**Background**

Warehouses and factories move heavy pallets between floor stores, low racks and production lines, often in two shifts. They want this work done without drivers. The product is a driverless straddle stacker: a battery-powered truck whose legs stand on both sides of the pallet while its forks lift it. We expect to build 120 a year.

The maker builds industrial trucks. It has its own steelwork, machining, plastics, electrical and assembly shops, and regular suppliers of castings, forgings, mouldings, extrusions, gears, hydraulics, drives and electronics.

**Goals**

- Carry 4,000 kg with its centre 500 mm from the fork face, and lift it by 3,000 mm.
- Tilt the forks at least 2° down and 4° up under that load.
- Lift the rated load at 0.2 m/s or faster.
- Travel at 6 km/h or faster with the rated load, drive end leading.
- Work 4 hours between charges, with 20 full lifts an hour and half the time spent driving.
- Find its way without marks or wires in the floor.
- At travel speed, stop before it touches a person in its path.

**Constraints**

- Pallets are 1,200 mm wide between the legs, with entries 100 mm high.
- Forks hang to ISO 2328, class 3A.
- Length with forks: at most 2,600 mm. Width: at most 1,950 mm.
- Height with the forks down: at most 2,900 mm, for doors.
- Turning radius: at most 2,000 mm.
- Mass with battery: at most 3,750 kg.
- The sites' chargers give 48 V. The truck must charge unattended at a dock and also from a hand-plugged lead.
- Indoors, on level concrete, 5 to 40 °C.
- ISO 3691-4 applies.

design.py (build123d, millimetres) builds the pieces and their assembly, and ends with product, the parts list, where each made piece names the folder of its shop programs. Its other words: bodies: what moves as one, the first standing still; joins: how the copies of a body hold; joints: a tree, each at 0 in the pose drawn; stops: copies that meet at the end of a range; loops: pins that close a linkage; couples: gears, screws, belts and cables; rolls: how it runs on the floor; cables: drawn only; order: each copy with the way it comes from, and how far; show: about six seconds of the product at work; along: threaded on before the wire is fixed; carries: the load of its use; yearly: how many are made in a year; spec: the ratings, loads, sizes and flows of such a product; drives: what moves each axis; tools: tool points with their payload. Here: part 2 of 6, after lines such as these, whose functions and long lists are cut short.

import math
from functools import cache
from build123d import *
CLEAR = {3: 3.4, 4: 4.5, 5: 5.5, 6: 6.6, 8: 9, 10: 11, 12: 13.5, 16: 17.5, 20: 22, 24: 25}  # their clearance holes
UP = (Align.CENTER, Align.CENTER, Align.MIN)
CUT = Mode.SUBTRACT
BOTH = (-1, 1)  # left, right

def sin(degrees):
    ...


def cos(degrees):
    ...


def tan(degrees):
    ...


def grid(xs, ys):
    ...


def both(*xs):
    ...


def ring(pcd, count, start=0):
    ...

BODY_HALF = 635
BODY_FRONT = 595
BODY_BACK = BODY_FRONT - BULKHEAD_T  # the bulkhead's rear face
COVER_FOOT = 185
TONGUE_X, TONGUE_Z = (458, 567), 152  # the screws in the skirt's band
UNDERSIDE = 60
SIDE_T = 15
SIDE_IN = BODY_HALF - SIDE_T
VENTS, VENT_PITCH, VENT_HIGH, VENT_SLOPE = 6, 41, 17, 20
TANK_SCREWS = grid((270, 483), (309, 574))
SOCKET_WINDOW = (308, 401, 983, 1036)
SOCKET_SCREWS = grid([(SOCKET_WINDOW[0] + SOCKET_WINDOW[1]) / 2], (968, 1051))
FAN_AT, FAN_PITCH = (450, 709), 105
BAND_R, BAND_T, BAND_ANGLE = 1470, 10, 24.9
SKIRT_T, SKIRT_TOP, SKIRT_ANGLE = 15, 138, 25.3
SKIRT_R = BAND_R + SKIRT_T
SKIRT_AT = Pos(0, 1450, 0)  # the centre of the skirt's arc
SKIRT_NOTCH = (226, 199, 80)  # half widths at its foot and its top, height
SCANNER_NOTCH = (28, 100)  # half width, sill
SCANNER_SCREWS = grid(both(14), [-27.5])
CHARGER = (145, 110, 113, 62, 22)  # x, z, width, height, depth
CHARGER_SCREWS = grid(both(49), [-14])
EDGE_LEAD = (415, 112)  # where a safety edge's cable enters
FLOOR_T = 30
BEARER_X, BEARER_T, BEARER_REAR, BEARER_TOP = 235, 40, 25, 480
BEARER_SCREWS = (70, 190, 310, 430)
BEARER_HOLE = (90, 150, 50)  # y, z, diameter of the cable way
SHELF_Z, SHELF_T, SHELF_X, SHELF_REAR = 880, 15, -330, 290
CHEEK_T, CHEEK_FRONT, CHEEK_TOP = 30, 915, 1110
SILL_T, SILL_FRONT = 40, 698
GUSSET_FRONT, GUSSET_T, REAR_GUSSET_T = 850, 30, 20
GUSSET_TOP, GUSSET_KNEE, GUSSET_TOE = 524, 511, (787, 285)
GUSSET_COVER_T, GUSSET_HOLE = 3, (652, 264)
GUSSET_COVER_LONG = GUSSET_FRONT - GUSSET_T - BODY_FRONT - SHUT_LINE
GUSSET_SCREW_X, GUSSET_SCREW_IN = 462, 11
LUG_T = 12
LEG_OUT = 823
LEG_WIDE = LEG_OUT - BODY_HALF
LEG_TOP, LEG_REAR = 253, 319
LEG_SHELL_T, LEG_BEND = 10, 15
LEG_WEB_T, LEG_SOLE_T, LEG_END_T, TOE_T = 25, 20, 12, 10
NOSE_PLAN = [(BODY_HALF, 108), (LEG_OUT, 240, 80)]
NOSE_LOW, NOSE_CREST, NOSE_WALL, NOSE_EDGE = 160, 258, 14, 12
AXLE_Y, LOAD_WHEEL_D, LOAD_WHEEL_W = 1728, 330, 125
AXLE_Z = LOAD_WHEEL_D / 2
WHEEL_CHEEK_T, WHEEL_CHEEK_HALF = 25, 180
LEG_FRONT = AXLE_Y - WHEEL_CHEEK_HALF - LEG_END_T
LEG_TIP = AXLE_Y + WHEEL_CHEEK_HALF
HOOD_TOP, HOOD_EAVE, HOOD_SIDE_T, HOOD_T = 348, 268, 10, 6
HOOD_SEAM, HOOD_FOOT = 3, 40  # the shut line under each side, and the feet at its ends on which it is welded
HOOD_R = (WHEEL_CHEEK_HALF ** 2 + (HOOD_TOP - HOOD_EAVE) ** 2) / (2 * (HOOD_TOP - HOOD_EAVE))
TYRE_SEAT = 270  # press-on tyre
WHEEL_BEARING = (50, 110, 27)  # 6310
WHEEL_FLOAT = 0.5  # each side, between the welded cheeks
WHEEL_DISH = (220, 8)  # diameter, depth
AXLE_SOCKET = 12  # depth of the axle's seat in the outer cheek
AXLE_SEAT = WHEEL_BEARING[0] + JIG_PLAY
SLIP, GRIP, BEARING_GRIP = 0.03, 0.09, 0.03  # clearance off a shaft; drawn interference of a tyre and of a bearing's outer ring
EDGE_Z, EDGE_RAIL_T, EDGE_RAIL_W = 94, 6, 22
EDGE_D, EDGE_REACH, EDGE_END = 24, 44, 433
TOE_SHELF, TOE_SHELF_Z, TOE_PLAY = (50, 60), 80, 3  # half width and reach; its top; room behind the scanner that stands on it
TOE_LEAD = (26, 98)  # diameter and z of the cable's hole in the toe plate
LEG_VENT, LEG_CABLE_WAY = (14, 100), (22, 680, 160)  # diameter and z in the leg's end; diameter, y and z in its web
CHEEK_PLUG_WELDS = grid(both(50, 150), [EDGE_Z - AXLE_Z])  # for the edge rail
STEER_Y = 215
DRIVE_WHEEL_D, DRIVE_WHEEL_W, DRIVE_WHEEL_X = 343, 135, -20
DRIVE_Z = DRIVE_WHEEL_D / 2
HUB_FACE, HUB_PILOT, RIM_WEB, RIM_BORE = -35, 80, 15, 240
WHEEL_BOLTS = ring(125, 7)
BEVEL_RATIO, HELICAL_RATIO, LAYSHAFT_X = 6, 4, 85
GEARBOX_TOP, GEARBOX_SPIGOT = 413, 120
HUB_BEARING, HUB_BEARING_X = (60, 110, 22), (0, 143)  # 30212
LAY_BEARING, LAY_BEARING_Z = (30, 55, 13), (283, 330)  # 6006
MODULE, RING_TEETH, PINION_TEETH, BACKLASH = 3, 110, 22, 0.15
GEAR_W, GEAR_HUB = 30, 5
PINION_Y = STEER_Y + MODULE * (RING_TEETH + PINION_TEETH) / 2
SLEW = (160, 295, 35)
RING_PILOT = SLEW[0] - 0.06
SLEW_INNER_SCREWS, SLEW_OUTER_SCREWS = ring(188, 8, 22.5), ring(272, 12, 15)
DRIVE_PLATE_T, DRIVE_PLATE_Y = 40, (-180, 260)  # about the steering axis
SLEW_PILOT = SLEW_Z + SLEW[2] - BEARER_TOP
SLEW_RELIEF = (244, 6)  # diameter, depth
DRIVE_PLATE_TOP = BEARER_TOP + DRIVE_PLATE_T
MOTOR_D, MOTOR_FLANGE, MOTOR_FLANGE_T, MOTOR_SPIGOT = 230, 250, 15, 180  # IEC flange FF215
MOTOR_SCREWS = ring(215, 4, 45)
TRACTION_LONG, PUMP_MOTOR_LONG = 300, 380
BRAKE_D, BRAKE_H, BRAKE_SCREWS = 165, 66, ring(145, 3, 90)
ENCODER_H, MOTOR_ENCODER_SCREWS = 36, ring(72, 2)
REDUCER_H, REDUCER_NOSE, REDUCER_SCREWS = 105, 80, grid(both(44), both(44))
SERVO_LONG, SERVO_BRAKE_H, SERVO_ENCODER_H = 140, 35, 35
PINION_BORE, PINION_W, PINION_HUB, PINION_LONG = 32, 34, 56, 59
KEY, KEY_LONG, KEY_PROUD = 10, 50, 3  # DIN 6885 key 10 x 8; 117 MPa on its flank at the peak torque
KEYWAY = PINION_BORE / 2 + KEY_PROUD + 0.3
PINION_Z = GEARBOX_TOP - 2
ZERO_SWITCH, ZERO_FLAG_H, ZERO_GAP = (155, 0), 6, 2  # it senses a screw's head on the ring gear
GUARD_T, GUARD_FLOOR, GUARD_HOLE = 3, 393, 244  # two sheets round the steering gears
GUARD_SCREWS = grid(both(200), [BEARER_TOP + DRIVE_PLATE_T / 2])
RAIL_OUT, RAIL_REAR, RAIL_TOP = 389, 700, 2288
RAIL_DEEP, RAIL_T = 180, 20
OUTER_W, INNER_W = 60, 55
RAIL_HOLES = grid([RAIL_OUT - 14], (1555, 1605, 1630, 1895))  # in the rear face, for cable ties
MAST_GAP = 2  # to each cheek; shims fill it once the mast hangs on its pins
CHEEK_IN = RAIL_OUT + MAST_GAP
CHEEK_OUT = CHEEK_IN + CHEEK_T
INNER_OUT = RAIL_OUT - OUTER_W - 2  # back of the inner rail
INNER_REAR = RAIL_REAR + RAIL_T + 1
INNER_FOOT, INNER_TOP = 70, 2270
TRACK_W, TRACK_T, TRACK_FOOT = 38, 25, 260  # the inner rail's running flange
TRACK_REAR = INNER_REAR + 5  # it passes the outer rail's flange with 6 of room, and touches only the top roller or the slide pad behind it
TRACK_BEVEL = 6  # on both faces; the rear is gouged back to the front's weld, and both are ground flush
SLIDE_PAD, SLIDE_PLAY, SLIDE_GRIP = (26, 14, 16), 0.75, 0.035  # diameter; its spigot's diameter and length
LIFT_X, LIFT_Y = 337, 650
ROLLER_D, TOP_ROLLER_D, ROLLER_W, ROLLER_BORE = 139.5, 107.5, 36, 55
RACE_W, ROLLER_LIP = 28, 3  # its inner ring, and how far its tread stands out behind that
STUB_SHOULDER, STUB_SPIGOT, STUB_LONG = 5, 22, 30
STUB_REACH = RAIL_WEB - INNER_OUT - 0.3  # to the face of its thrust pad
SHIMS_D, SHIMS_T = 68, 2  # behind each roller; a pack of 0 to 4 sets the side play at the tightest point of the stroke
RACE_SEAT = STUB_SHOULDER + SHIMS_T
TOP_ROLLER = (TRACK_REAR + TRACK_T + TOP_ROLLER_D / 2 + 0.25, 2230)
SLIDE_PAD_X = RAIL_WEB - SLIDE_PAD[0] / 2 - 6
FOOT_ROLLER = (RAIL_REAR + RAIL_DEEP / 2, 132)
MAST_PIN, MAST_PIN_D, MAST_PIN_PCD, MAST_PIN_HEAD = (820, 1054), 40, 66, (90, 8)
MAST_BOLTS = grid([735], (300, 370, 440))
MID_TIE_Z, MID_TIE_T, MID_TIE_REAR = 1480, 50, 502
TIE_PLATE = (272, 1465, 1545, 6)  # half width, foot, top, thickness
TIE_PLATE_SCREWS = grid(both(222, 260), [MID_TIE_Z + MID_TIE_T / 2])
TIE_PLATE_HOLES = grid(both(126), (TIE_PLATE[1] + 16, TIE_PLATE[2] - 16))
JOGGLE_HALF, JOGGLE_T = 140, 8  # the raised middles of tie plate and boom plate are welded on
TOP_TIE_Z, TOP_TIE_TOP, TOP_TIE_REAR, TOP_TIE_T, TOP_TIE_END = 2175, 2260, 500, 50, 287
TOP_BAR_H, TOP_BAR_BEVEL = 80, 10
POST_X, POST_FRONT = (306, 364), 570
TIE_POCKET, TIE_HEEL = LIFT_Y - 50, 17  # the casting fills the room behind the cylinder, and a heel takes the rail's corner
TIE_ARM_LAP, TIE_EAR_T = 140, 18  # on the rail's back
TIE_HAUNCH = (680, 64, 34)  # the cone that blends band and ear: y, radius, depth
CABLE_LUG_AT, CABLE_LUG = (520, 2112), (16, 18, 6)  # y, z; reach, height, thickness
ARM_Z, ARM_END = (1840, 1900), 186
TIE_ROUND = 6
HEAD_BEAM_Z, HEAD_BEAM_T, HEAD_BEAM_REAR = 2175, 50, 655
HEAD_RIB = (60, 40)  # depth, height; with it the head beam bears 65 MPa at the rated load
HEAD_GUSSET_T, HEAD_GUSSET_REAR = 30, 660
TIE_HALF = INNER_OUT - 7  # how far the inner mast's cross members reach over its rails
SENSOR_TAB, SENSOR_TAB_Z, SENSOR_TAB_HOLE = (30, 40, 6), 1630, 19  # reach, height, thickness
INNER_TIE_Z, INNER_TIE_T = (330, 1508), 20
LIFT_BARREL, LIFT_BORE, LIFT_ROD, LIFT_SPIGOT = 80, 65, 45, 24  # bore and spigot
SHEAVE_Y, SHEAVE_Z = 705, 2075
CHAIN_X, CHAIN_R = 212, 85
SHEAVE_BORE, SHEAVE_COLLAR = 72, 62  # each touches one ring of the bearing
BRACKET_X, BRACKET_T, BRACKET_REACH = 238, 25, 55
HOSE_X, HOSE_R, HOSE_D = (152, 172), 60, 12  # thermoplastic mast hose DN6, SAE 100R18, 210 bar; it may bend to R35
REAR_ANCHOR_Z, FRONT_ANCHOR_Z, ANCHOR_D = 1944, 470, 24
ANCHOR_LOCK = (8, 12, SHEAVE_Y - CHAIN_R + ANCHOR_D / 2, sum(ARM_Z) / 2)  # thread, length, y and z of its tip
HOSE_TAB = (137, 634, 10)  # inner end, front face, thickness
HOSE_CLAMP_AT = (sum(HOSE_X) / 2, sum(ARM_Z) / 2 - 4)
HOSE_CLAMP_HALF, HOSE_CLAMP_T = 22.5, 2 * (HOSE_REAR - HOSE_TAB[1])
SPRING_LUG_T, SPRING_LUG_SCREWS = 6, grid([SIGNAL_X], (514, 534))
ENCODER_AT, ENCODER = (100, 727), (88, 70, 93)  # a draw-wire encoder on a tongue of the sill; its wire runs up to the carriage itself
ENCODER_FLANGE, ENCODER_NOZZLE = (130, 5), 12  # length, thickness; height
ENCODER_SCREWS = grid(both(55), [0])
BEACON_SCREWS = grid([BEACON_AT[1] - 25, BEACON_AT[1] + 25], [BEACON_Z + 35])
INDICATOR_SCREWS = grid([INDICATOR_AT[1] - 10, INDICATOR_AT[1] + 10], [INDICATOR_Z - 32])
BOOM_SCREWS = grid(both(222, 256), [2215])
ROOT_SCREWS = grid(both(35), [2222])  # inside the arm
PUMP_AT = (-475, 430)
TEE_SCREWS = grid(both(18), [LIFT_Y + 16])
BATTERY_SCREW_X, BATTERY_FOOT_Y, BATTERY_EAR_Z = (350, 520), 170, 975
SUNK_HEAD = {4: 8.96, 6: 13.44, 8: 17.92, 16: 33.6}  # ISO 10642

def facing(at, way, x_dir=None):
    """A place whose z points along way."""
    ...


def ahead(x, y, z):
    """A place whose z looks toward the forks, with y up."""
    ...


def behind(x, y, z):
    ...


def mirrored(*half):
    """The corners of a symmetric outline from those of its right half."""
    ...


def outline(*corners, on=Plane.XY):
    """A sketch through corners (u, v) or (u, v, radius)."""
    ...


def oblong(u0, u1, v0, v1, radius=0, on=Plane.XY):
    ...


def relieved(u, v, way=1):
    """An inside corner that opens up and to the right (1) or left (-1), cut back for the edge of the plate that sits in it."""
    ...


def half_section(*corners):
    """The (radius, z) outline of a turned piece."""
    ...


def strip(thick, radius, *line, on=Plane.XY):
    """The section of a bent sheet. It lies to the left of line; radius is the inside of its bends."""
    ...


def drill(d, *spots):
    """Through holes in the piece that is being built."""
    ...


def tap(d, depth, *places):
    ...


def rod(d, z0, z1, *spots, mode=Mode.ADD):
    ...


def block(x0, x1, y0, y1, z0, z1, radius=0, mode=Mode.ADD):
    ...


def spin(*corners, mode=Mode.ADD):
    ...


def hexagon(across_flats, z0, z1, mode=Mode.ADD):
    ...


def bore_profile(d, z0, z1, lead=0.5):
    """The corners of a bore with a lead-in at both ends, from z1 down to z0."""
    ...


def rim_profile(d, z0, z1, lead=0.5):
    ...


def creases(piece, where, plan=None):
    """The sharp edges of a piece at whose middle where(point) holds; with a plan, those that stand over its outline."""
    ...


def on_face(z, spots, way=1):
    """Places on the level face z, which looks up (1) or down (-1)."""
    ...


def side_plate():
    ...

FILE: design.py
def fan_screws():
    return [(FAN_AT[0] + u, FAN_AT[1] + v) for u, v in ring(FAN_PITCH / cos(45), 4, 45 + VENT_SLOPE)]


def make_left_side_plate():
    with BuildPart() as plate:
        add(side_plate())
        drill(8, *TANK_SCREWS)
        tap(4, 9, *on_face(SIDE_T, fan_screws()))
    return plate.part


def make_right_side_plate():
    with BuildPart() as plate:
        add(side_plate())
        block(*SOCKET_WINDOW, 0, SIDE_T, 8, CUT)
        tap(5, 8, *on_face(0, SOCKET_SCREWS, -1))
    return plate.part


def on_skirt(x, z, radius):
    """A place on the skirt's arc, looking outward, about the arc's centre."""
    y = -math.sqrt(radius ** 2 - x ** 2)
    return facing((x, y, z), (x, y, 0), (-y, x, 0))


def arc_wall(radius, thick, z0, z1, half_angle, mode=Mode.ADD):
    revolve(Rot(0, 0, -90 - half_angle) * oblong(radius, radius + thick, z0, z1, on=Plane.XZ), Axis.Z, 2 * half_angle, mode=mode)


def skirt_openings():
    """Wheel notch, scanner notch and cable holes, square to the rolled plate."""
    foot, top, high = SKIRT_NOTCH
    with BuildPart() as cuts:
        arc_wall(BAND_R - 20, 50, 0, high, math.degrees(math.asin((top - 5) / SKIRT_R)))
        for s in BOTH:
            extrude(on_skirt(s * top, 0, SKIRT_R) * Pos(0, 0, 10) * outline((-s * 20, 0), (s * (foot - top), 0), (s * (foot - top), UNDERSIDE), (0, high), (-s * 20, high)), -50)
        arc_wall(BAND_R - 20, 50, SCANNER_NOTCH[1], 100 + COVER_FOOT, math.degrees(math.asin(SCANNER_NOTCH[0] / SKIRT_R)))
        rod(26, -40, 10, on_skirt(*CHARGER[:2], SKIRT_R))
        rod(9, -40, 10, *[on_skirt(s * EDGE_LEAD[0], EDGE_LEAD[1], SKIRT_R) for s in BOTH])
    return cuts.part


def make_skirt():
    with BuildPart() as skirt:
        arc_wall(BAND_R, SKIRT_T, UNDERSIDE, SKIRT_TOP, SKIRT_ANGLE)
        add(skirt_openings(), mode=CUT)
        rod(6, -20, 5, *[on_skirt(*CHARGER[:2], SKIRT_R) * Pos(u, v) for u, v in CHARGER_SCREWS], mode=CUT)
        rod(CLEAR[5], UNDERSIDE, SKIRT_TOP, *[(x, y - SKIRT_AT.position.Y) for x, y in SCANNER_SCREWS], mode=CUT)
    return skirt.part


def make_skirt_band():
    with BuildPart() as band:
        arc_wall(BAND_R - BAND_T, BAND_T, UNDERSIDE, COVER_FOOT, BAND_ANGLE)
        add(skirt_openings(), mode=CUT)
        rod(CLEAR[6], -15, 5, *[on_skirt(x, TONGUE_Z, BAND_R) for x in both(*TONGUE_X)], mode=CUT)
    return band.part


def make_floor_plate():
    with BuildPart() as plate:
        block(BEARER_X + BEARER_T, SIDE_IN, 0, BODY_BACK, 0, FLOOR_T)
        rod(2 * (BAND_R - BAND_T), 0, FLOOR_T, SKIRT_AT, mode=Mode.INTERSECT)
        drill(12, *grid(BATTERY_SCREW_X, [BATTERY_FOOT_Y]))
    return plate.part


def make_drive_bearer():
    with BuildPart() as plate:
        block(BEARER_REAR, BODY_BACK, UNDERSIDE, BEARER_TOP, 0, BEARER_T)
        drill(BEARER_HOLE[2], BEARER_HOLE[:2])
        tap(16, 30, *[facing((y, BEARER_TOP, BEARER_T / 2), (0, 1, 0)) for y in BEARER_SCREWS])
    return plate.part


def make_pump_shelf():
    with BuildPart() as shelf:
        extrude(outline((-SIDE_IN, SHELF_REAR), (SHELF_X, SHELF_REAR, 60), (SHELF_X, BODY_BACK), (-SIDE_IN, BODY_BACK)), SHELF_T)
        with Locations(PUMP_AT):
            drill(MOTOR_SPIGOT + 1, (0, 0))
            drill(12, *MOTOR_SCREWS)
    return shelf.part


def mast_pin_screws():
    return [(MAST_PIN[0] + u, MAST_PIN[1] + v) for u, v in ring(MAST_PIN_PCD, 3, 90)]


def make_mast_cheek():
    with BuildPart() as plate:
        extrude(outline((BODY_FRONT, UNDERSIDE), (CHEEK_FRONT, UNDERSIDE), (CHEEK_FRONT, CHEEK_TOP, 15), (BODY_FRONT, CHEEK_TOP)), CHEEK_T)
        drill(MAST_PIN_D, MAST_PIN)
        drill(6, *mast_pin_screws())
        drill(CLEAR[20], *MAST_BOLTS)
    return plate.part


def make_cylinder_sill():
    (x, y), half, tip = ENCODER_AT, ENCODER_FLANGE[0] / 2 + 10, ENCODER_AT[1] + ENCODER[1] / 2
    tongue = [(x + half, SILL_FRONT, 10), (x + half, tip, 10), (x - half, tip, 10), (x - half, SILL_FRONT, 10)]
    with BuildPart() as sill:
        extrude(outline((-CHEEK_IN, BODY_FRONT), (CHEEK_IN, BODY_FRONT), (CHEEK_IN, SILL_FRONT), *tongue, (-CHEEK_IN, SILL_FRONT)), SILL_T)
        tap(6, 14, *on_face(SILL_T, [(x + u, y + v) for u, v in ENCODER_SCREWS]))
        drill(LIFT_SPIGOT + 0.5, *grid(both(LIFT_X), [LIFT_Y]))
        drill(8, *TEE_SCREWS)
    return sill.part


def gusset_line(inset=0):
    """The slope of a leg's root, from the mast cheek out to the leg; inset is measured square to it."""
    toe, knee = GUSSET_TOE
    slope = math.degrees(math.atan2(GUSSET_TOP - knee, toe - GUSSET_KNEE))
    return [(CHEEK_OUT, GUSSET_TOP - inset), (GUSSET_KNEE - inset * tan(slope / 2), GUSSET_TOP - inset), (toe - inset, knee - inset * tan(45 - slope / 2)), (toe - inset, LEG_TOP)]


def gusset(thick, inset):
    a, b, c, d = gusset_line(inset)
    with BuildPart() as plate:
        extrude(outline(a, (*b, 8), (*c, 8), d, (BODY_HALF, LEG_TOP), (BODY_HALF, UNDERSIDE), (a[0], UNDERSIDE)), thick)
    return plate.part


def make_front_gusset():
    return gusset(GUSSET_T, 0)


def make_rear_gusset():
    with BuildPart() as plate:
        add(gusset(REAR_GUSSET_T, GUSSET_COVER_T))
        drill(CLEAR[6], GUSSET_HOLE)
        tap(6, 12, facing((GUSSET_SCREW_X, GUSSET_TOP - GUSSET_COVER_T, REAR_GUSSET_T / 2), (0, 1, 0)))
    return plate.part


def make_root_sole():
    with BuildPart() as plate:
        block(CHEEK_OUT, BODY_HALF, BODY_FRONT + REAR_GUSSET_T, GUSSET_FRONT - GUSSET_T, 0, FLOOR_T)
        drill(35, ((CHEEK_OUT + BODY_HALF) / 2, (BODY_FRONT + GUSSET_FRONT) / 2))  # drain
    return plate.part


def make_cover_lug():
    with BuildPart() as lug:
        extrude(outline((-18, GUSSET_SCREW_IN + 1), (-18, -12, 5), (18, -12, 5), (18, GUSSET_SCREW_IN + 1)), LUG_T)
        drill(6, (0, 0))
    return lug.part


def make_gusset_cover():
    a, b, c, d = gusset_line()
    with BuildPart() as cover:
        extrude(strip(GUSSET_COVER_T, 4, (d[0], d[1] + 1), c, b, (a[0] + 12, a[1])), GUSSET_COVER_LONG)
        rod(CLEAR[6], -5, 5, *[facing((GUSSET_SCREW_X, GUSSET_TOP, z), (0, 1, 0)) for z in (GUSSET_SCREW_IN - 1, GUSSET_COVER_LONG - GUSSET_SCREW_IN + 1)], mode=CUT)
    return cover.part


# ---------------------------------------------------------------- legs and load wheels
def make_leg_shell():
    with BuildPart() as shell:
        extrude(strip(LEG_SHELL_T, LEG_BEND, (LEG_OUT, UNDERSIDE), (LEG_OUT, LEG_TOP), (BODY_HALF, LEG_TOP)), LEG_FRONT - LEG_REAR)
    return shell.part


def make_leg_web():
    with BuildPart() as web:
        block(LEG_REAR, LEG_FRONT, UNDERSIDE + LEG_SOLE_T, LEG_TOP - LEG_SHELL_T, 0, LEG_WEB_T)
        drill(LEG_CABLE_WAY[0], LEG_CABLE_WAY[1:])
    return web.part


def make_leg_sole():
    with BuildPart() as sole:
        block(BODY_HALF, LEG_OUT - LEG_SHELL_T, LEG_REAR, LEG_FRONT, 0, LEG_SOLE_T)
    return sole.part


def make_leg_end():
    with BuildPart() as plate:
        block(-LEG_WIDE / 2, LEG_WIDE / 2, UNDERSIDE, LEG_TOP, 0, LEG_END_T)
        drill(LEG_VENT[0], (0, LEG_VENT[1]))
    return plate.part


def make_toe_plate():
    with BuildPart() as plate:
        block(WHEEL_CHEEK_T - LEG_WIDE / 2, LEG_WIDE / 2 - WHEEL_CHEEK_T, UNDERSIDE, LEG_TOP, 0, TOE_T)
        drill(TOE_LEAD[0], (0, TOE_LEAD[1]))
    return plate.part


def make_toe_shelf():
    """Carries a scanner ahead of the leg, and reaches past it to take the knocks. Drawn in the scanner's frame."""
    half, reach = TOE_SHELF
    with BuildPart() as shelf:
        extrude(outline(*mirrored((half, TOE_PLAY), (half, TOE_PLAY - reach, 15))), TOE_T)
        drill(CLEAR[5], *SCANNER_SCREWS)
    return shelf.part


def nose_body(wall):
    """The leg's rear fairing, or with a wall the room inside it."""
    (x0, y0), (x1, y1, radius) = NOSE_PLAN
    plan, crest = math.degrees(math.atan2(y1 - y0, x1 - x0)), math.degrees(math.atan2(LEG_TOP - NOSE_LOW, NOSE_CREST - y0))
    with BuildPart() as body:
        extrude(outline((x0 + wall, y0 + wall * (tan(plan) + 1 / cos(plan))), (x1 - wall, y1 + wall * tan(45 - plan / 2), radius - wall), (x1 - wall, LEG_REAR - wall), (x0 + wall, LEG_REAR - wall), on=Plane.XY.offset(UNDERSIDE - wall)), 300)
        extrude(outline((y0 - 10, 0), (400, 0), (400, LEG_TOP - wall), (NOSE_CREST + wall * tan(crest / 2), LEG_TOP - wall, 90 - wall), (y0 - 10, NOSE_LOW - 10 * tan(crest) - wall / cos(crest)), on=Plane.YZ), 900, mode=Mode.INTERSECT)
        if wall:
            fillet(creases(body.part, lambda p: p.Z > UNDERSIDE), 5)
        else:
            fillet(creases(body.part, lambda p: p.Z > NOSE_LOW and p.X > x0 + 1 and p.Y < LEG_REAR - 1), NOSE_EDGE)
    return body.part


def make_right_leg_nose():
    with BuildPart() as nose:
        add(nose_body(0))
        add(nose_body(NOSE_WALL), mode=CUT)
    return nose.part


def make_left_leg_nose():
    with BuildPart() as nose:
        add(mirror(make_right_leg_nose(), Plane.YZ, mode=Mode.PRIVATE))
    return nose.part


def wheel_cheek():
    with BuildPart() as cheek:
        block(-WHEEL_CHEEK_HALF, WHEEL_CHEEK_HALF, UNDERSIDE - AXLE_Z, LEG_TOP - AXLE_Z, 0, WHEEL_CHEEK_T)
        drill(CLEAR[6], *CHEEK_PLUG_WELDS)
    return cheek.part


def make_inner_wheel_cheek():
    with BuildPart() as cheek:
        add(wheel_cheek())
        drill(AXLE_SEAT, (0, 0))
    return cheek.part


def make_outer_wheel_cheek():
    with BuildPart() as cheek:
        add(wheel_cheek())
        rod(AXLE_SEAT, 0, AXLE_SOCKET, mode=CUT)
        with Locations((0, 0, WHEEL_CHEEK_T)):
            CounterSinkHole(CLEAR[16] / 2, SUNK_HEAD[16] / 2, counter_sink_angle=90)
    return cheek.part


def make_hood_side():
    with BuildPart() as plate:
        rod(2 * HOOD_R, 0, HOOD_SIDE_T, (0, HOOD_TOP - HOOD_R))
        block(-WHEEL_CHEEK_HALF, WHEEL_CHEEK_HALF, LEG_TOP, HOOD_TOP + 1, 0, HOOD_SIDE_T, mode=Mode.INTERSECT)
        block(HOOD_FOOT - WHEEL_CHEEK_HALF, WHEEL_CHEEK_HALF - HOOD_FOOT, LEG_TOP - HOOD_SEAM, LEG_TOP + HOOD_SEAM, 0, HOOD_SIDE_T, 2, CUT)
    return plate.part


def make_hood_skin():
    with BuildPart() as skin:
        arc_wall(HOOD_R - HOOD_T, HOOD_T, 0, LEG_WIDE - 2 * HOOD_SIDE_T, math.degrees(math.asin(WHEEL_CHEEK_HALF / HOOD_R)))
    return skin.part


def tyre(d, wide):
    """A press-on polyurethane tyre on its steel band."""
    with BuildPart() as piece:
        spin((TYRE_SEAT / 2, -wide / 2), (d / 2 - 18, -wide / 2), (d / 2, 6 - wide / 2, 3), (d / 2, wide / 2 - 6, 3), (d / 2 - 18, wide / 2), (TYRE_SEAT / 2, wide / 2))
    return piece.part


def make_load_tyre():
    return tyre(LOAD_WHEEL_D, LOAD_WHEEL_W)


def make_load_wheel_centre():
    seat, wide = WHEEL_BEARING[1] - BEARING_GRIP, WHEEL_BEARING[2]
    half, dish = LOAD_WHEEL_W / 2, LOAD_WHEEL_W / 2 - WHEEL_DISH[1]
    end = [(WHEEL_DISH[0] / 2 + WHEEL_DISH[1], half), (WHEEL_DISH[0] / 2, dish), (seat / 2 + 1, dish), (seat / 2, dish - 1), (seat / 2, dish - wide), (seat / 2 - 6, dish - wide)]
    with BuildPart() as centre:
        spin(*rim_profile(TYRE_SEAT + GRIP, -half, half, 1), *end, *[(r, -z) for r, z in end[::-1]])
    return centre.part


def bearing_ring(size, outer, seal=5):
    """One ring of a sealed bearing, with its half of the rolling elements and seals."""
    bore, d, wide = size
    pitch = (bore + d) / 4
    with BuildPart() as piece:
        if outer:
            spin(*rim_profile(d, 0, wide, 1), (pitch + seal, wide), (pitch + seal, wide - 1), (pitch + 0.03, wide - 1), (pitch + 0.03, wide / 2 + 3), (pitch + 3, wide / 2), (pitch + 0.03, wide / 2 - 3), (pitch + 0.03, 1), (pitch + seal, 1), (pitch + seal, 0))
        else:
            spin(*bore_profile(bore, 0, wide, 1), (pitch - seal, 0), (pitch - seal, 1), (pitch, 1), (pitch, wide / 2 - 3), (pitch + 2.97, wide / 2), (pitch, wide / 2 + 3), (pitch, wide - 1), (pitch - seal, wide - 1), (pitch - seal, wide))
    return piece.part


def sleeve(bore, d, long):
    with BuildPart() as piece:
        spin(*rim_profile(d, 0, long), *bore_profile(bore, 0, long))
    return piece.part


BEARING_OUT = LOAD_WHEEL_W / 2 - WHEEL_DISH[1]  # a bearing's outer face, from the wheel's middle
AXLE_LONG = LEG_WIDE - WHEEL_CHEEK_T + AXLE_SOCKET


def make_wheel_spacer():
    return sleeve(WHEEL_BEARING[0] + 0.5, 65, LEG_WIDE / 2 - WHEEL_CHEEK_T - BEARING_OUT - WHEEL_FLOAT)


def make_bearing_spacer():
    return sleeve(WHEEL_BEARING[0] + 0.5, 65, 2 * (BEARING_OUT - WHEEL_BEARING[2]))


def make_load_axle():
    with BuildPart() as axle:
        spin((0, 0), *rim_profile(WHEEL_BEARING[0] - SLIP, 0, AXLE_LONG, 1.5), (0, AXLE_LONG))
        tap(16, 30, Pos(0, 0, AXLE_LONG))
    return axle.part


def edge_line(out):
    """The safety edge's way round leg, nose and skirt, so far outside them."""
    (x0, y0), (x1, y1, radius) = NOSE_PLAN
    end = (SKIRT_AT * on_skirt(EDGE_END, 0, SKIRT_R)).position
    points = [Vector(LEG_OUT, LEG_TIP), Vector(x1, y1), Vector(x0, y0), Vector(end.X, end.Y)]
    ways = [(b - a).normalized() for a, b in zip(points, points[1:])]
    moved = [p + Vector(-a.Y - b.Y, a.X + b.X) * (out / (1 + a.dot(b))) for p, a, b in zip(points, ways[:1] + ways, ways + ways[-1:])]
    return [(p.X, p.Y, r + out) if r and r + out > 1 else (p.X, p.Y) for p, r in zip(moved, (0, radius, 200 * bool(out), 0))]


def make_edge_rail():
    with BuildPart() as rail:
        extrude(outline(*edge_line(EDGE_RAIL_W), *edge_line(0)[::-1]), EDGE_RAIL_T)
        arc_centre = (0, SKIRT_AT.position.Y)
        with BuildSketch():
            with Locations(arc_centre):
                Circle(SKIRT_R)
            add(oblong(0, BODY_HALF, -100, 200), mode=Mode.INTERSECT)
        extrude(amount=EDGE_RAIL_T, mode=CUT)
    return rail.part


def make_safety_edge():
    corners = edge_line(EDGE_RAIL_W)
    with BuildPart() as edge:
        with BuildLine() as way:
            Polyline(*[c[:2] for c in corners])
            for x, y, radius in corners[1:-1]:
                fillet(way.vertices().sort_by_distance((x, y, 0))[0], radius)
        half, tip, slot = EDGE_D / 2, EDGE_REACH - EDGE_RAIL_W, EDGE_RAIL_T / 2
        start = Plane((*corners[0], 0), (1, 0, 0), (0, -1, 0))
        sweep(outline((-10, -half), (tip, -half, half - 0.5), (tip, half, half - 0.5), (-10, half), (-10, slot), (0.1, slot), (0.1, -slot), (-10, -slot), on=start), way.wire())
    return edge.part


# ---------------------------------------------------------------- drive and steering
def make_drive_tyre():
    return tyre(DRIVE_WHEEL_D, DRIVE_WHEEL_W)


def make_drive_rim():
    z0, z1 = DRIVE_WHEEL_X - DRIVE_WHEEL_W / 2, DRIVE_WHEEL_X + DRIVE_WHEEL_W / 2
    web = HUB_FACE - RIM_WEB
    with BuildPart() as rim:
        spin(*rim_profile(TYRE_SEAT + GRIP, z0, z1, 1), (RIM_BORE / 2, z1), (RIM_BORE / 2 - 4, HUB_FACE, 8), *bore_profile(HUB_PILOT, web, HUB_FACE, 1), (RIM_BORE / 2 - 4, web, 8), (RIM_BORE / 2 - 2, z0))
        drill(CLEAR[12], *WHEEL_BOLTS)
    return rim.part


AXLE = Pos(0, 0, DRIVE_Z) * Rot(0, 90, 0)  # the drive axle under the steering axis; its z is the truck's x


def make_gearbox_housing():
    lay = (LAYSHAFT_X, 0)
    with BuildPart() as housing:
        rod(240, GEARBOX_TOP - 25, GEARBOX_TOP)
        rod(GEARBOX_SPIGOT - 0.05, GEARBOX_TOP, GEARBOX_TOP + 5)
        rod(160, 346, GEARBOX_TOP - 22, lay)
        rod(110, 346, GEARBOX_TOP - 22)
        block(52, 150, -50, 50, DRIVE_Z, 350, 18)
        rod(216, 55, 160, AXLE)
        rod(140, -12, 176, AXLE)
        rod(142, 352, 384, lay, mode=CUT)
        rod(40.1, 352, GEARBOX_TOP + 5, mode=CUT)
        rod(44, DRIVE_Z, 352, lay, mode=CUT)
        for z in LAY_BEARING_Z:
            rod(LAY_BEARING[1], z, z + LAY_BEARING[2], lay, mode=CUT)
        rod(198, 62, 135, AXLE, mode=CUT)
        rod(85, -12, 168, AXLE, mode=CUT)
        for x in HUB_BEARING_X:
            rod(HUB_BEARING[1], x, x + HUB_BEARING[2], AXLE, mode=CUT)
        rod(10, -24, 0, *on_face(GEARBOX_TOP, SLEW_INNER_SCREWS), mode=CUT)
    return housing.part


def make_wheel_hub():
    with BuildPart() as hub:
        spin((0, HUB_FACE - RIM_WEB), (HUB_PILOT / 2 - 0.03, HUB_FACE - RIM_WEB), (HUB_PILOT / 2 - 0.03, HUB_FACE), (80, HUB_FACE), (80, -15), (29.98, -15), (29.98, 104), (60, 104), (60, 96.5), (93, 101.5), (93, 125), (38, 125), (38, 142.9), (29.98, 142.9), (29.98, 165), (0, 165))
        rod(12, HUB_FACE, -15, *WHEEL_BOLTS, mode=CUT)
        rod(76, 22.1, 40)
    return hub.part


def make_layshaft():
    """Helical wheel and bevel pinion on one shaft; the teeth are left undrawn"""
    with BuildPart() as shaft:
        spin((0, DRIVE_Z + 62), (11, DRIVE_Z + 62), (15.5, DRIVE_Z + 92), (14.98, DRIVE_Z + 94), (14.98, 296.1), (19, 296.1), (19, 329.9), (14.98, 329.9), (14.98, 356), (67.5, 356), (67.5, 380), (0, 380))
    return shaft.part


def make_input_pinion():
    with BuildPart() as pinion:
        spin((0, 356), (16.5, 356), (16.5, 386), (20, 386), (20, 450), (0, 450))
        hexagon(22, 415, 450, CUT)  # the motor shaft's spline
    return pinion.part


def make_hub_seal():
    return sleeve(60, 85, 10)


def gear_outline(teeth):
    """Involute teeth of 20 degrees, the first on +x."""
    pitch = MODULE * teeth / 2
    base, root, tip = pitch * cos(20), pitch - 1.25 * MODULE, pitch + MODULE
    roll = lambda r: math.sqrt(max(r * r / base ** 2 - 1, 0))
    involute = lambda r: math.degrees(roll(r) - math.atan(roll(r)))
    half = lambda r: 90 / teeth - math.degrees(BACKLASH / 2 / pitch) + involute(pitch) - involute(r)
    radii = [max(base, root) + (tip - max(base, root)) * k / 5 for k in range(6)]
    at = lambda r, turn: Vector(r * cos(turn), r * sin(turn))
    tooth = [Edge.make_spline([at(r, s * half(r)) for r in radii]) for s in BOTH]
    tooth += [Edge.make_line(at(root, s * half(base)), at(base, s * half(base))) for s in BOTH if root < base]
    tooth += [Edge.make_three_point_arc(at(tip, -half(tip)), at(tip, 0), at(tip, half(tip)))]
    tooth += [Edge.make_three_point_arc(at(root, half(root)), at(root, 180 / teeth), at(root, 360 / teeth - half(root)))]
    return Face(Wire([edge.rotate(Axis.Z, 360 * k / teeth) for k in range(teeth) for edge in tooth]))


def ring_gear_blank(stock=0):
    """Its bore and its pilot keep the stock for grinding."""
    tip, top, pilot = MODULE * (RING_TEETH + 2) / 2, GEAR_W + GEAR_HUB, RING_PILOT / 2 + stock
    with BuildPart() as blank:
        spin((tip, 0), (tip, GEAR_W), (105, GEAR_W, 1), (105, top), (pilot, top), (pilot, top + 4 - stock), (pilot - 1 - stock, top + 5), *bore_profile(GEARBOX_SPIGOT - 2 * stock, 0, top + 5, 1 + stock))
    return blank.part


def make_ring_gear():
    with BuildPart() as gear:
        extrude(gear_outline(RING_TEETH), GEAR_W, dir=(0, 0, 1))
        drill(240, (0, 0))
        add(ring_gear_blank() & Cylinder(120, 100, mode=Mode.PRIVATE))
        drill(CLEAR[10], *SLEW_INNER_SCREWS)
        tap(6, 10, Pos(ZERO_SWITCH[0] - 1, 0, GEAR_W))  # the straight-ahead mark
    return gear.part


def pinion_blank():
    tip = MODULE * (PINION_TEETH + 2) / 2
    with BuildPart() as blank:
        spin((tip, 0), (tip, PINION_W), (PINION_HUB / 2, PINION_W), (PINION_HUB / 2, PINION_LONG), *bore_profile(PINION_BORE, 0, PINION_LONG))
    return blank.part


def make_steering_pinion():
    with BuildPart() as pinion:
        extrude(gear_outline(PINION_TEETH), PINION_W, dir=(0, 0, 1))
        rod(PINION_HUB, PINION_W, PINION_LONG)
        spin((0, 0), (0, PINION_LONG), *bore_profile(PINION_BORE, 0, PINION_LONG), mode=CUT)
        block(0, KEYWAY, -KEY / 2, KEY / 2, 0, PINION_LONG, mode=CUT)
    return pinion.part


def make_slew_ring(outer):
    with BuildPart() as piece:
        add(bearing_ring(SLEW, outer))
        if outer:
            drill(12, *SLEW_OUTER_SCREWS)
        else:
            with Locations(*on_face(SLEW[2], SLEW_INNER_SCREWS)):
                CounterBoreHole(CLEAR[10] / 2, 8.75, 11)
    return piece.part


def reducer_screws():
    return [(x, y + PINION_Y - STEER_Y) for x, y in REDUCER_SCREWS]

def make_drive_plate():
    half = BEARER_X + BEARER_T
    with BuildPart() as plate:
        block(-half, half, *DRIVE_PLATE_Y, 0, DRIVE_PLATE_T, 15)
        rod(SLEW[1] + 0.05, 0, SLEW_PILOT, mode=CUT)
        rod(SLEW_RELIEF[0], 0, SLEW_RELIEF[1], mode=CUT)
        drill(MOTOR_SPIGOT, (0, 0))
        drill(REDUCER_NOSE, (0, PINION_Y - STEER_Y))
        drill(CLEAR[12], *SLEW_OUTER_SCREWS)
        drill(CLEAR[16], *grid(both(half - BEARER_T / 2), [y - STEER_Y for y in BEARER_SCREWS]))
        drill(12, *MOTOR_SCREWS, ZERO_SWITCH)
        tap(8, 16, *on_face(DRIVE_PLATE_T, reducer_screws()))
        tap(6, 12, *[facing((x, y, z - BEARER_TOP), (0, y, 0)) for y in DRIVE_PLATE_Y for x, z in GUARD_SCREWS])
    return plate.part


def gear_guard(reach):
    """Hangs from an edge of the drive plate, reach from the steering axis, and closes under the gears. Drawn from the side."""
    with BuildPart() as guard:
        extrude(strip(GUARD_T, GUARD_T, (0.5, GUARD_FLOOR), (reach + GUARD_T, GUARD_FLOOR), (reach + GUARD_T, DRIVE_PLATE_TOP - 6)), BEARER_X - 2, both=True)
        rod(GUARD_HOLE, -8, 8, facing((0, GUARD_FLOOR, 0), (0, 1, 0)), mode=CUT)
        rod(CLEAR[6], -8, 8, *[facing((reach, z, x), (1, 0, 0)) for x, z in GUARD_SCREWS], mode=CUT)
    return guard.part


def make_rear_gear_guard():
    return gear_guard(-DRIVE_PLATE_Y[0])


def make_front_gear_guard():
    return gear_guard(DRIVE_PLATE_Y[1])


def motor_case(long):
    """A vertical AC motor: flange, ribbed frame, end shield and terminal box."""
    with BuildPart() as case:
        spin((0, -4), (MOTOR_SPIGOT / 2 - 0.03, -4), (MOTOR_SPIGOT / 2 - 0.03, 0), (MOTOR_FLANGE / 2, 0), (MOTOR_FLANGE / 2, MOTOR_FLANGE_T), (MOTOR_D / 2 - 6, MOTOR_FLANGE_T), (MOTOR_D / 2 - 6, 45), (MOTOR_D / 2, 45), (MOTOR_D / 2, long - 30), (MOTOR_D / 2 - 6, long - 30), (MOTOR_D / 2 - 6, long, 10), (0, long))
        with PolarLocations(MOTOR_D / 2, 12, 0), Locations((0, 0, 45)):
            Box(10, 14, long - 75, align=UP, mode=CUT)
        block(100, 160, -55, 55, long - 110, long - 20, 6)
        rod(30, MOTOR_FLANGE_T, long, *MOTOR_SCREWS, mode=CUT)
        drill(CLEAR[12], *MOTOR_SCREWS)
    return case.part


def make_traction_stator():
    with BuildPart() as stator:
        add(motor_case(TRACTION_LONG))
        rod(121, 40, TRACTION_LONG - 40, mode=CUT)
        drill(30.05, (0, 0))
        rod(8, -16, 0, *on_face(TRACTION_LONG, BRAKE_SCREWS), mode=CUT)
    return stator.part


def make_traction_rotor():
    with BuildPart() as rotor:
        rod(30, 450 - DRIVE_PLATE_TOP, TRACTION_LONG + 30)
        rod(120, 40.2, TRACTION_LONG - 40.2)
        hexagon(22.03, 417 - DRIVE_PLATE_TOP, 450 - DRIVE_PLATE_TOP)
        rod(12, TRACTION_LONG + 30, TRACTION_LONG + BRAKE_H + 24)
    return rotor.part


def make_brake_body():
    with BuildPart() as body:
        spin((60, 0), (BRAKE_D / 2, 0), (BRAKE_D / 2, BRAKE_H, 3), (22, BRAKE_H), (22, 16.3), (60, 16.3), (60, 5.9), (50, 5.9), (50, 0))
        drill(CLEAR[8], *BRAKE_SCREWS)
        rod(4, -10, 0, *on_face(BRAKE_H, MOTOR_ENCODER_SCREWS), mode=CUT)
    return body.part


def make_brake_disc():
    with BuildPart() as disc:
        spin((15, 2), (21, 2), (21, 6), (58, 6), (58, 16), (21, 16), (21, 28), (15, 28))
    return disc.part


def make_motor_encoder():
    with BuildPart() as encoder:
        spin((6.1, 0), (42, 0), (42, 3), (29, 3), (29, ENCODER_H, 3), (0, ENCODER_H), (0, 26), (6.1, 26))
        drill(CLEAR[4], *MOTOR_ENCODER_SCREWS)
    return encoder.part


def make_steering_reducer():
    with BuildPart() as case:
        block(-55, 55, -55, 55, 0, 12, 6)
        rod(REDUCER_NOSE - 0.05, PINION_Z + PINION_LONG + 4 - DRIVE_PLATE_TOP, 0)
        rod(104, 12, REDUCER_H)
        rod(40.05, -80, 20, mode=CUT)
        rod(66, 20, 85, mode=CUT)
        rod(14.05, 85, REDUCER_H, mode=CUT)
        drill(CLEAR[8], *REDUCER_SCREWS)
    return case.part


def make_steering_motor():
    with BuildPart() as case:
        extrude(outline(*mirrored((21, -40), (40, -21), (40, 21), (21, 40))), SERVO_LONG)
        rod(78, SERVO_LONG, SERVO_LONG + SERVO_BRAKE_H)  # spring-applied brake
        rod(72, SERVO_LONG + SERVO_BRAKE_H, SERVO_LONG + SERVO_BRAKE_H + SERVO_ENCODER_H)  # absolute encoder
        block(-18, 18, 40, 58, 85, 130, 4)
        rod(14.05, 0, 20, mode=CUT)
        rod(41, 20, 120, mode=CUT)
    return case.part


def make_steering_rotor():
    with BuildPart() as rotor:
        spin((0, -44), (7, -44), (7, 20.1), (20, 20.1), (20, 119.9), (0, 119.9))
    return rotor.part


def make_steering_shaft():
    """The reducer's planet carrier and its keyed output shaft."""
    top = DRIVE_PLATE_TOP - PINION_Z
    with BuildPart() as shaft:
        spin((0, 1), (PINION_BORE / 2 - 0.01, 1), (PINION_BORE / 2 - 0.01, PINION_LONG), (20, PINION_LONG), (20, top + 20.1), (32, top + 20.1), (32, top + 84.9), (8, top + 84.9), (8, top + 62), (8, top + 60), (0, top + 60))
        block(0, PINION_BORE / 2 + KEY_PROUD, 0.01 - KEY / 2, KEY / 2 - 0.01, 5, 5 + KEY_LONG)
        rod(10, 1, 25, mode=CUT)
    return shaft.part


def make_zero_switch():
    with BuildPart() as switch:
        rod(12, GEARBOX_TOP + GEAR_W + ZERO_FLAG_H + ZERO_GAP - DRIVE_PLATE_TOP, 20)
    return switch.part


# ---------------------------------------------------------------- mast
def channel(s, back, wide, rear, z0, z1):
    """A mast rail, open toward the truck's middle."""
    front, web, tip = rear + RAIL_DEEP, back - RAIL_T, back - wide
    corners = [(back, rear), (back, front), (tip, front), (tip, front - RAIL_T), (web, front - RAIL_T), (web, rear + RAIL_T), (tip, rear + RAIL_T), (tip, rear)]
    extrude(outline(*[(s * x, y) for x, y in corners], on=Plane.XY.offset(z0)), z1 - z0)


def on_web(s, x, spots):
    """Places on an upright face at s * x that looks outward."""
    return [facing((s * x, y, z), (s, 0, 0)) for y, z in spots]


def outer_rail(s):
    with BuildPart() as rail:
        channel(s, RAIL_OUT, OUTER_W, RAIL_REAR, UNDERSIDE, RAIL_TOP)
        for d, spots in ((STUB_SPIGOT, [TOP_ROLLER]), (MAST_PIN_D, [MAST_PIN]), (20, MAST_BOLTS), (6, BEACON_SCREWS + INDICATOR_SCREWS)):
            rod(d, -RAIL_T, 0, *on_web(s, RAIL_OUT, spots), mode=CUT)
        tap(6, 10, *[facing((s * x, RAIL_REAR, z), (0, -1, 0)) for x, z in RAIL_HOLES])
        rod(SLIDE_PAD[1], -RAIL_T, 0, behind(s * SLIDE_PAD_X, RAIL_REAR, TOP_ROLLER[1]), mode=CUT)
    return rail.part


def make_left_outer_rail():
    return outer_rail(-1)


def make_right_outer_rail():
    return outer_rail(1)


def inner_rail(s):
    with BuildPart() as rail:
        channel(s, INNER_OUT, INNER_W, INNER_REAR, INNER_FOOT, INNER_TOP)
        rod(STUB_SPIGOT, -RAIL_T, 0, *on_web(s, INNER_OUT, [FOOT_ROLLER]), mode=CUT)
    return rail.part


def make_left_inner_rail():
    return inner_rail(-1)


def make_right_inner_rail():
    return inner_rail(1)


def make_track_bar():
    """The top roller bears on it."""
    bevel = TRACK_BEVEL
    with BuildPart() as bar:
        extrude(outline((0, bevel), (bevel, 0), (TRACK_W, 0), (TRACK_W, TRACK_T), (bevel, TRACK_T), (0, TRACK_T - bevel)), INNER_TOP - TRACK_FOOT)
    return bar.part


def make_slide_pad():
    """Stands in the outer rail's rear flange, opposite the top roller, and takes the track bar when the empty mast rocks back."""
    (d, spigot, long), high = SLIDE_PAD, TRACK_REAR - RAIL_REAR - RAIL_T - SLIDE_PLAY
    r = (spigot + SLIDE_GRIP) / 2
    with BuildPart() as pad:
        spin((0, -long), (r - 1, -long), (r, 1 - long), (r, 0), (d / 2, 0), (d / 2, high - 1.5), (d / 2 - 3, high), (0, high))
    return pad.part


def make_roller_stub():
    spigot, seat = STUB_SPIGOT / 2 - 0.1, (ROLLER_BORE - SLIP) / 2
    with BuildPart() as stub:
        spin((0, -12), (spigot - 1, -12), (spigot, -11), (spigot, 0), (36, 0), (36, STUB_SHOULDER), (seat, STUB_SHOULDER), (seat, STUB_LONG - 1), (seat - 1, STUB_LONG), (0, STUB_LONG))
        tap(8, 18, Pos(0, 0, STUB_LONG))
    return stub.part


def roller_race(outer, d=ROLLER_D, wide=ROLLER_W):
    """A sealed mast roller: its thick outer ring runs in the rail."""
    with BuildPart() as piece:
        add(bearing_ring((ROLLER_BORE, 105, RACE_W), outer))
        if outer:
            spin((48, -ROLLER_LIP), *rim_profile(d, -ROLLER_LIP, wide - ROLLER_LIP, 1), (48, wide - ROLLER_LIP))
    return piece.part


def make_thrust_pad():
    """Holds a roller on its stub and takes the side thrust against the other rail's web."""
    face, sink = RACE_SEAT + RACE_W, SUNK_HEAD[8] / 2 + 1
    with BuildPart() as pad:
        spin((4.5, face - 2), (ROLLER_BORE / 2 - 0.2, face - 2), (ROLLER_BORE / 2 - 0.2, face), (SHIMS_D / 2, face), (SHIMS_D / 2, STUB_REACH - 1), (SHIMS_D / 2 - 1, STUB_REACH), (sink, STUB_REACH), (4.5, STUB_REACH - sink + 4.5))
    return pad.part


def make_mast_pin():
    d, thick = MAST_PIN_HEAD
    shank, long = MAST_PIN_D / 2 - 0.1, CHEEK_T + MAST_GAP + RAIL_T - 1
    with BuildPart() as pin:
        spin((0, -long), (shank - 2, -long), (shank, 2 - long), (shank, 0), (d / 2, 0), (d / 2, thick - 1), (d / 2 - 1, thick), (0, thick))
        with Locations(*on_face(thick, ring(MAST_PIN_PCD, 3, 90))):
            CounterSinkHole(CLEAR[6] / 2, SUNK_HEAD[6] / 2, counter_sink_angle=90)
    return pin.part


def make_mast_shim():
    """A pack of slotted shims, pushed over a mast bolt from the rear."""
    with BuildPart() as shim:
        block(-25, 25, -25, 25, 0, MAST_GAP, 3)
        drill(CLEAR[20], (0, 0))
        block(0, 25, -CLEAR[20] / 2, CLEAR[20] / 2, 0, MAST_GAP, mode=CUT)
    return shim.part


def make_mid_tie():
    front, inside = RAIL_REAR + RAIL_DEEP - 8, MID_TIE_REAR + 43
    half = [(425, inside, 105), (425, 670, 25), (RAIL_OUT, RAIL_REAR), (RAIL_OUT, front), (410, front, 8), (469, 690, 200), (469, MID_TIE_REAR, 150)]
    with BuildPart() as tie:
        extrude(outline(*mirrored(*half)), MID_TIE_T)
        tap(6, 14, *[facing((x, MID_TIE_REAR, z - MID_TIE_Z), (0, -1, 0)) for x, z in TIE_PLATE_SCREWS], *on_face(MID_TIE_T, SPRING_LUG_SCREWS))
    return tie.part


def make_tie_plate():
    half, z0, z1, thick = TIE_PLATE
    with BuildPart() as plate:
        block(-half, half, z0, z1, 0, thick, 8)
        drill(CLEAR[6], *TIE_PLATE_SCREWS)
        drill(CLEAR[8], *TIE_PLATE_HOLES)
    return plate.part


def joggle(z0, z1, holes):
    with BuildPart() as pad:
        block(-JOGGLE_HALF, JOGGLE_HALF, z0, z1, 0, JOGGLE_T, 4)
        drill(CLEAR[8], *holes)
    return pad.part


def make_tie_pad():
    return joggle(*TIE_PLATE[1:3], TIE_PLATE_HOLES)


@cache
def upper_tie():
    """A band round the mast's head with an ear on the rail, and a post that spreads into two arms.

    At the rated load, 21.8 kN of chain pull, the post bears 70 MPa, the arm 85 and its weld to the rail under 80.
    """
    front, rear, tip = RAIL_REAR + RAIL_DEEP - 10, TOP_TIE_REAR, RAIL_REAR + TIE_ARM_LAP
    band_face = [(TOP_TIE_END, rear), (463, rear, 150), (463, 690, 200), (402, front)]
    post_face = [(ARM_END, 645), (ARM_END, 575, 25), (270, rear + 6, 80), (422, rear + 6, 100), (422, 700, 300), (416, tip + 2)]
    heel = [(RAIL_OUT, RAIL_REAR), (RAIL_OUT - TIE_HEEL, RAIL_REAR), (RAIL_OUT - TIE_HEEL, RAIL_REAR - 6), (RAIL_OUT, RAIL_REAR - 32, 30)]
    with BuildPart() as band:
        extrude(outline(*band_face, (RAIL_OUT, front), (RAIL_OUT, POST_FRONT + 8, 20), (POST_X[0] - 8, POST_FRONT + 8, 10), (TOP_TIE_END, rear + TOP_TIE_T), on=Plane.XY.offset(TOP_TIE_Z)), 100)
        extrude(outline((480, TOP_TIE_Z), (700, TOP_TIE_Z, 50), (738, 2198, 50), (front - 2, 2190, 10), (front - 2, 2220, 20), (790, TOP_TIE_TOP, 150), (480, TOP_TIE_TOP), on=Plane.YZ), 500, mode=Mode.INTERSECT)
        fillet(creases(band.part, lambda p: p.X > TOP_TIE_END + 1, outline(*band_face, (0, front))), TIE_ROUND)
    with BuildPart() as ear:
        extrude(outline((600, 2205), (700, 2122, 90), (765, 2082, 50), (850, 2082, 25), (850, 2205), on=Plane.YZ.offset(RAIL_OUT)), TIE_EAR_T)
        fillet(ear.edges().group_by(Axis.X)[-1].filter_by(lambda e: e.center().Z < 2204), TIE_ROUND)
    with BuildPart() as haunch:
        y, radius, deep = TIE_HAUNCH
        revolve(Pos(RAIL_OUT, y, TOP_TIE_Z) * half_section((0, -deep), (radius, 1, 6), (radius, 30), (0, 30)), Axis((RAIL_OUT, y, 0), (0, 0, 1)))
        split(bisect_by=Plane.YZ.offset(RAIL_OUT))
    with BuildPart() as tie:
        extrude(outline(*post_face, (RAIL_OUT, tip + 2), *heel, (RAIL_OUT, TIE_POCKET, 45), (300, TIE_POCKET, 30), (274, 645, 10), on=Plane.XY.offset(1700)), 500)
        extrude(outline((180, 1700), (440, 1700), (440, 1895), (POST_X[1], 1975, 90), (POST_X[1], TOP_TIE_Z + 10), (POST_X[0], TOP_TIE_Z + 10), (POST_X[0], 1934, 40), (234, ARM_Z[1], 20), (180, ARM_Z[1]), on=Plane.XZ.offset(-900)), 500, mode=Mode.INTERSECT)
        extrude(outline((490, ARM_Z[0]), (620, ARM_Z[0], 150), (tip, 1770, 8), (tip, 1826, 25), (645, 1905, 100), (POST_FRONT, 1950, 90), (POST_FRONT, 2200), (490, 2200), on=Plane.YZ), 500, mode=Mode.INTERSECT)
        fillet(creases(tie.part, lambda p: p.Z < TOP_TIE_Z and (p.X > 200 or p.Y < 644), outline(*post_face, (300, front))), TIE_ROUND)
        add(band.part)
        add(ear.part)
        add(haunch.part)
    return tie.part


def make_right_upper_tie():
    with BuildPart() as tie:
        add(upper_tie())
        rod(ANCHOR_D, ARM_Z[0] - 10, ARM_Z[1] + 5, (CHAIN_X, SHEAVE_Y - CHAIN_R), mode=CUT)
        rod(ANCHOR_LOCK[0], -5, 20, ahead(CHAIN_X, *ANCHOR_LOCK[2:]), mode=CUT)
    return tie.part


def make_left_upper_tie():
    with BuildPart() as tie:
        add(mirror(make_right_upper_tie(), Plane.YZ, mode=Mode.PRIVATE))
    return tie.part


def make_cable_lug():
    reach, high, thick = CABLE_LUG
    with BuildPart() as lug:
        extrude(outline((0, -high / 2), (reach, -high / 2, 3), (reach, high / 2, 3), (0, high / 2)), thick)
        drill(CLEAR[5], (reach / 2 + 1, 0))
    return lug.part


def make_top_bar():
    low, high, bevel = TOP_TIE_TOP - TOP_BAR_H, TOP_TIE_TOP, TOP_BAR_BEVEL
    with BuildPart() as bar:
        extrude(outline(*mirrored((TOP_TIE_END - bevel, low), (TOP_TIE_END, low + bevel), (TOP_TIE_END, high - bevel), (TOP_TIE_END - bevel, high))), TOP_TIE_T)
        tap(8, 18, *on_face(TOP_TIE_T, BOOM_SCREWS + ROOT_SCREWS))
    return bar.part


def make_hose_tab():
    with BuildPart() as tab:
        extrude(outline((HOSE_TAB[0], ARM_Z[0], 6), (ARM_END, ARM_Z[0]), (ARM_END, ARM_Z[1] - 5), (HOSE_TAB[0], ARM_Z[1] - 5, 6)), HOSE_TAB[2])
        drill(CLEAR[5], HOSE_CLAMP_AT)
    return tab.part


def make_hose_clamp(through=False):
    """A twin clamp: with a tapped plate, or with a hole for a screw right through."""
    with BuildPart() as clamp:
        block(-HOSE_CLAMP_HALF, HOSE_CLAMP_HALF, -15, 15, -HOSE_CLAMP_T, 0)
        rod(HOSE_D, -20, 20, *[facing((x - HOSE_CLAMP_AT[0], 0, -HOSE_CLAMP_T / 2), (0, 1, 0)) for x in HOSE_X], mode=CUT)
        rod(CLEAR[5] if through else 5, -HOSE_CLAMP_T if through else -8, 0, mode=CUT)
    return clamp.part


def make_head_beam():
    ear = LIFT_BARREL / 2 + 2
    half = [(280, HEAD_BEAM_REAR, 20), (305, LIFT_Y - ear, 20), (LIFT_X + ear, LIFT_Y - ear, 40), (LIFT_X + ear, LIFT_Y + ear, 25), (TIE_HALF, LIFT_Y + ear, 6), (TIE_HALF, INNER_REAR)]
    with BuildPart() as beam:
        extrude(outline(*mirrored(*half)), HEAD_BEAM_T)
        drill(CLEAR[16], *grid(both(LIFT_X), [LIFT_Y]))
    return beam.part


def make_head_rib():
    with BuildPart() as rib:
        block(-TIE_HALF, TIE_HALF, INNER_REAR - HEAD_RIB[0], INNER_REAR, 0, HEAD_RIB[1])
    return rib.part


def make_head_gusset():
    """Ties a sheave bracket to the head beam and to the rear of its rail."""
    foot = SHEAVE_Z - BRACKET_REACH
    with BuildPart() as gusset_plate:
        extrude(outline((HEAD_GUSSET_REAR, HEAD_BEAM_Z), (HEAD_GUSSET_REAR, foot + 8, 25), (INNER_REAR, foot + 8), (INNER_REAR, HEAD_BEAM_Z)), HEAD_GUSSET_T)
    return gusset_plate.part


def make_sensor_tab():
    reach, high, thick = SENSOR_TAB
    with BuildPart() as tab:
        extrude(outline((0, -high / 2), (reach, -high / 2, 4), (reach, high / 2, 4), (0, high / 2)), thick)
        drill(SENSOR_TAB_HOLE, (reach / 2, 0))
    return tab.part


def make_inner_tie():
    with BuildPart() as tie:
        extrude(outline(*mirrored((240, -50, 30), (285, -75), (TIE_HALF, -75), (TIE_HALF, 75), (285, 75), (240, 50, 30))), INNER_TIE_T)
    return tie.part


def make_sheave_bracket():
    """It is welded under the head beam, and up the front of beam and rib. Its foot stops the carriage."""
    under, rear, reach = HEAD_BEAM_Z - SHEAVE_Z, HEAD_BEAM_REAR - SHEAVE_Y, BRACKET_REACH
    top = under + HEAD_BEAM_T + HEAD_RIB[1]
    with BuildPart() as bracket:
        extrude(outline((reach, top, 20), (reach, -reach, 5), (rear, -reach, 20), (rear, under), *relieved(INNER_REAR - SHEAVE_Y, under, -1), (INNER_REAR - SHEAVE_Y, top)), BRACKET_T)
        drill(SHEAVE_COLLAR, (0, 0))
    return bracket.part
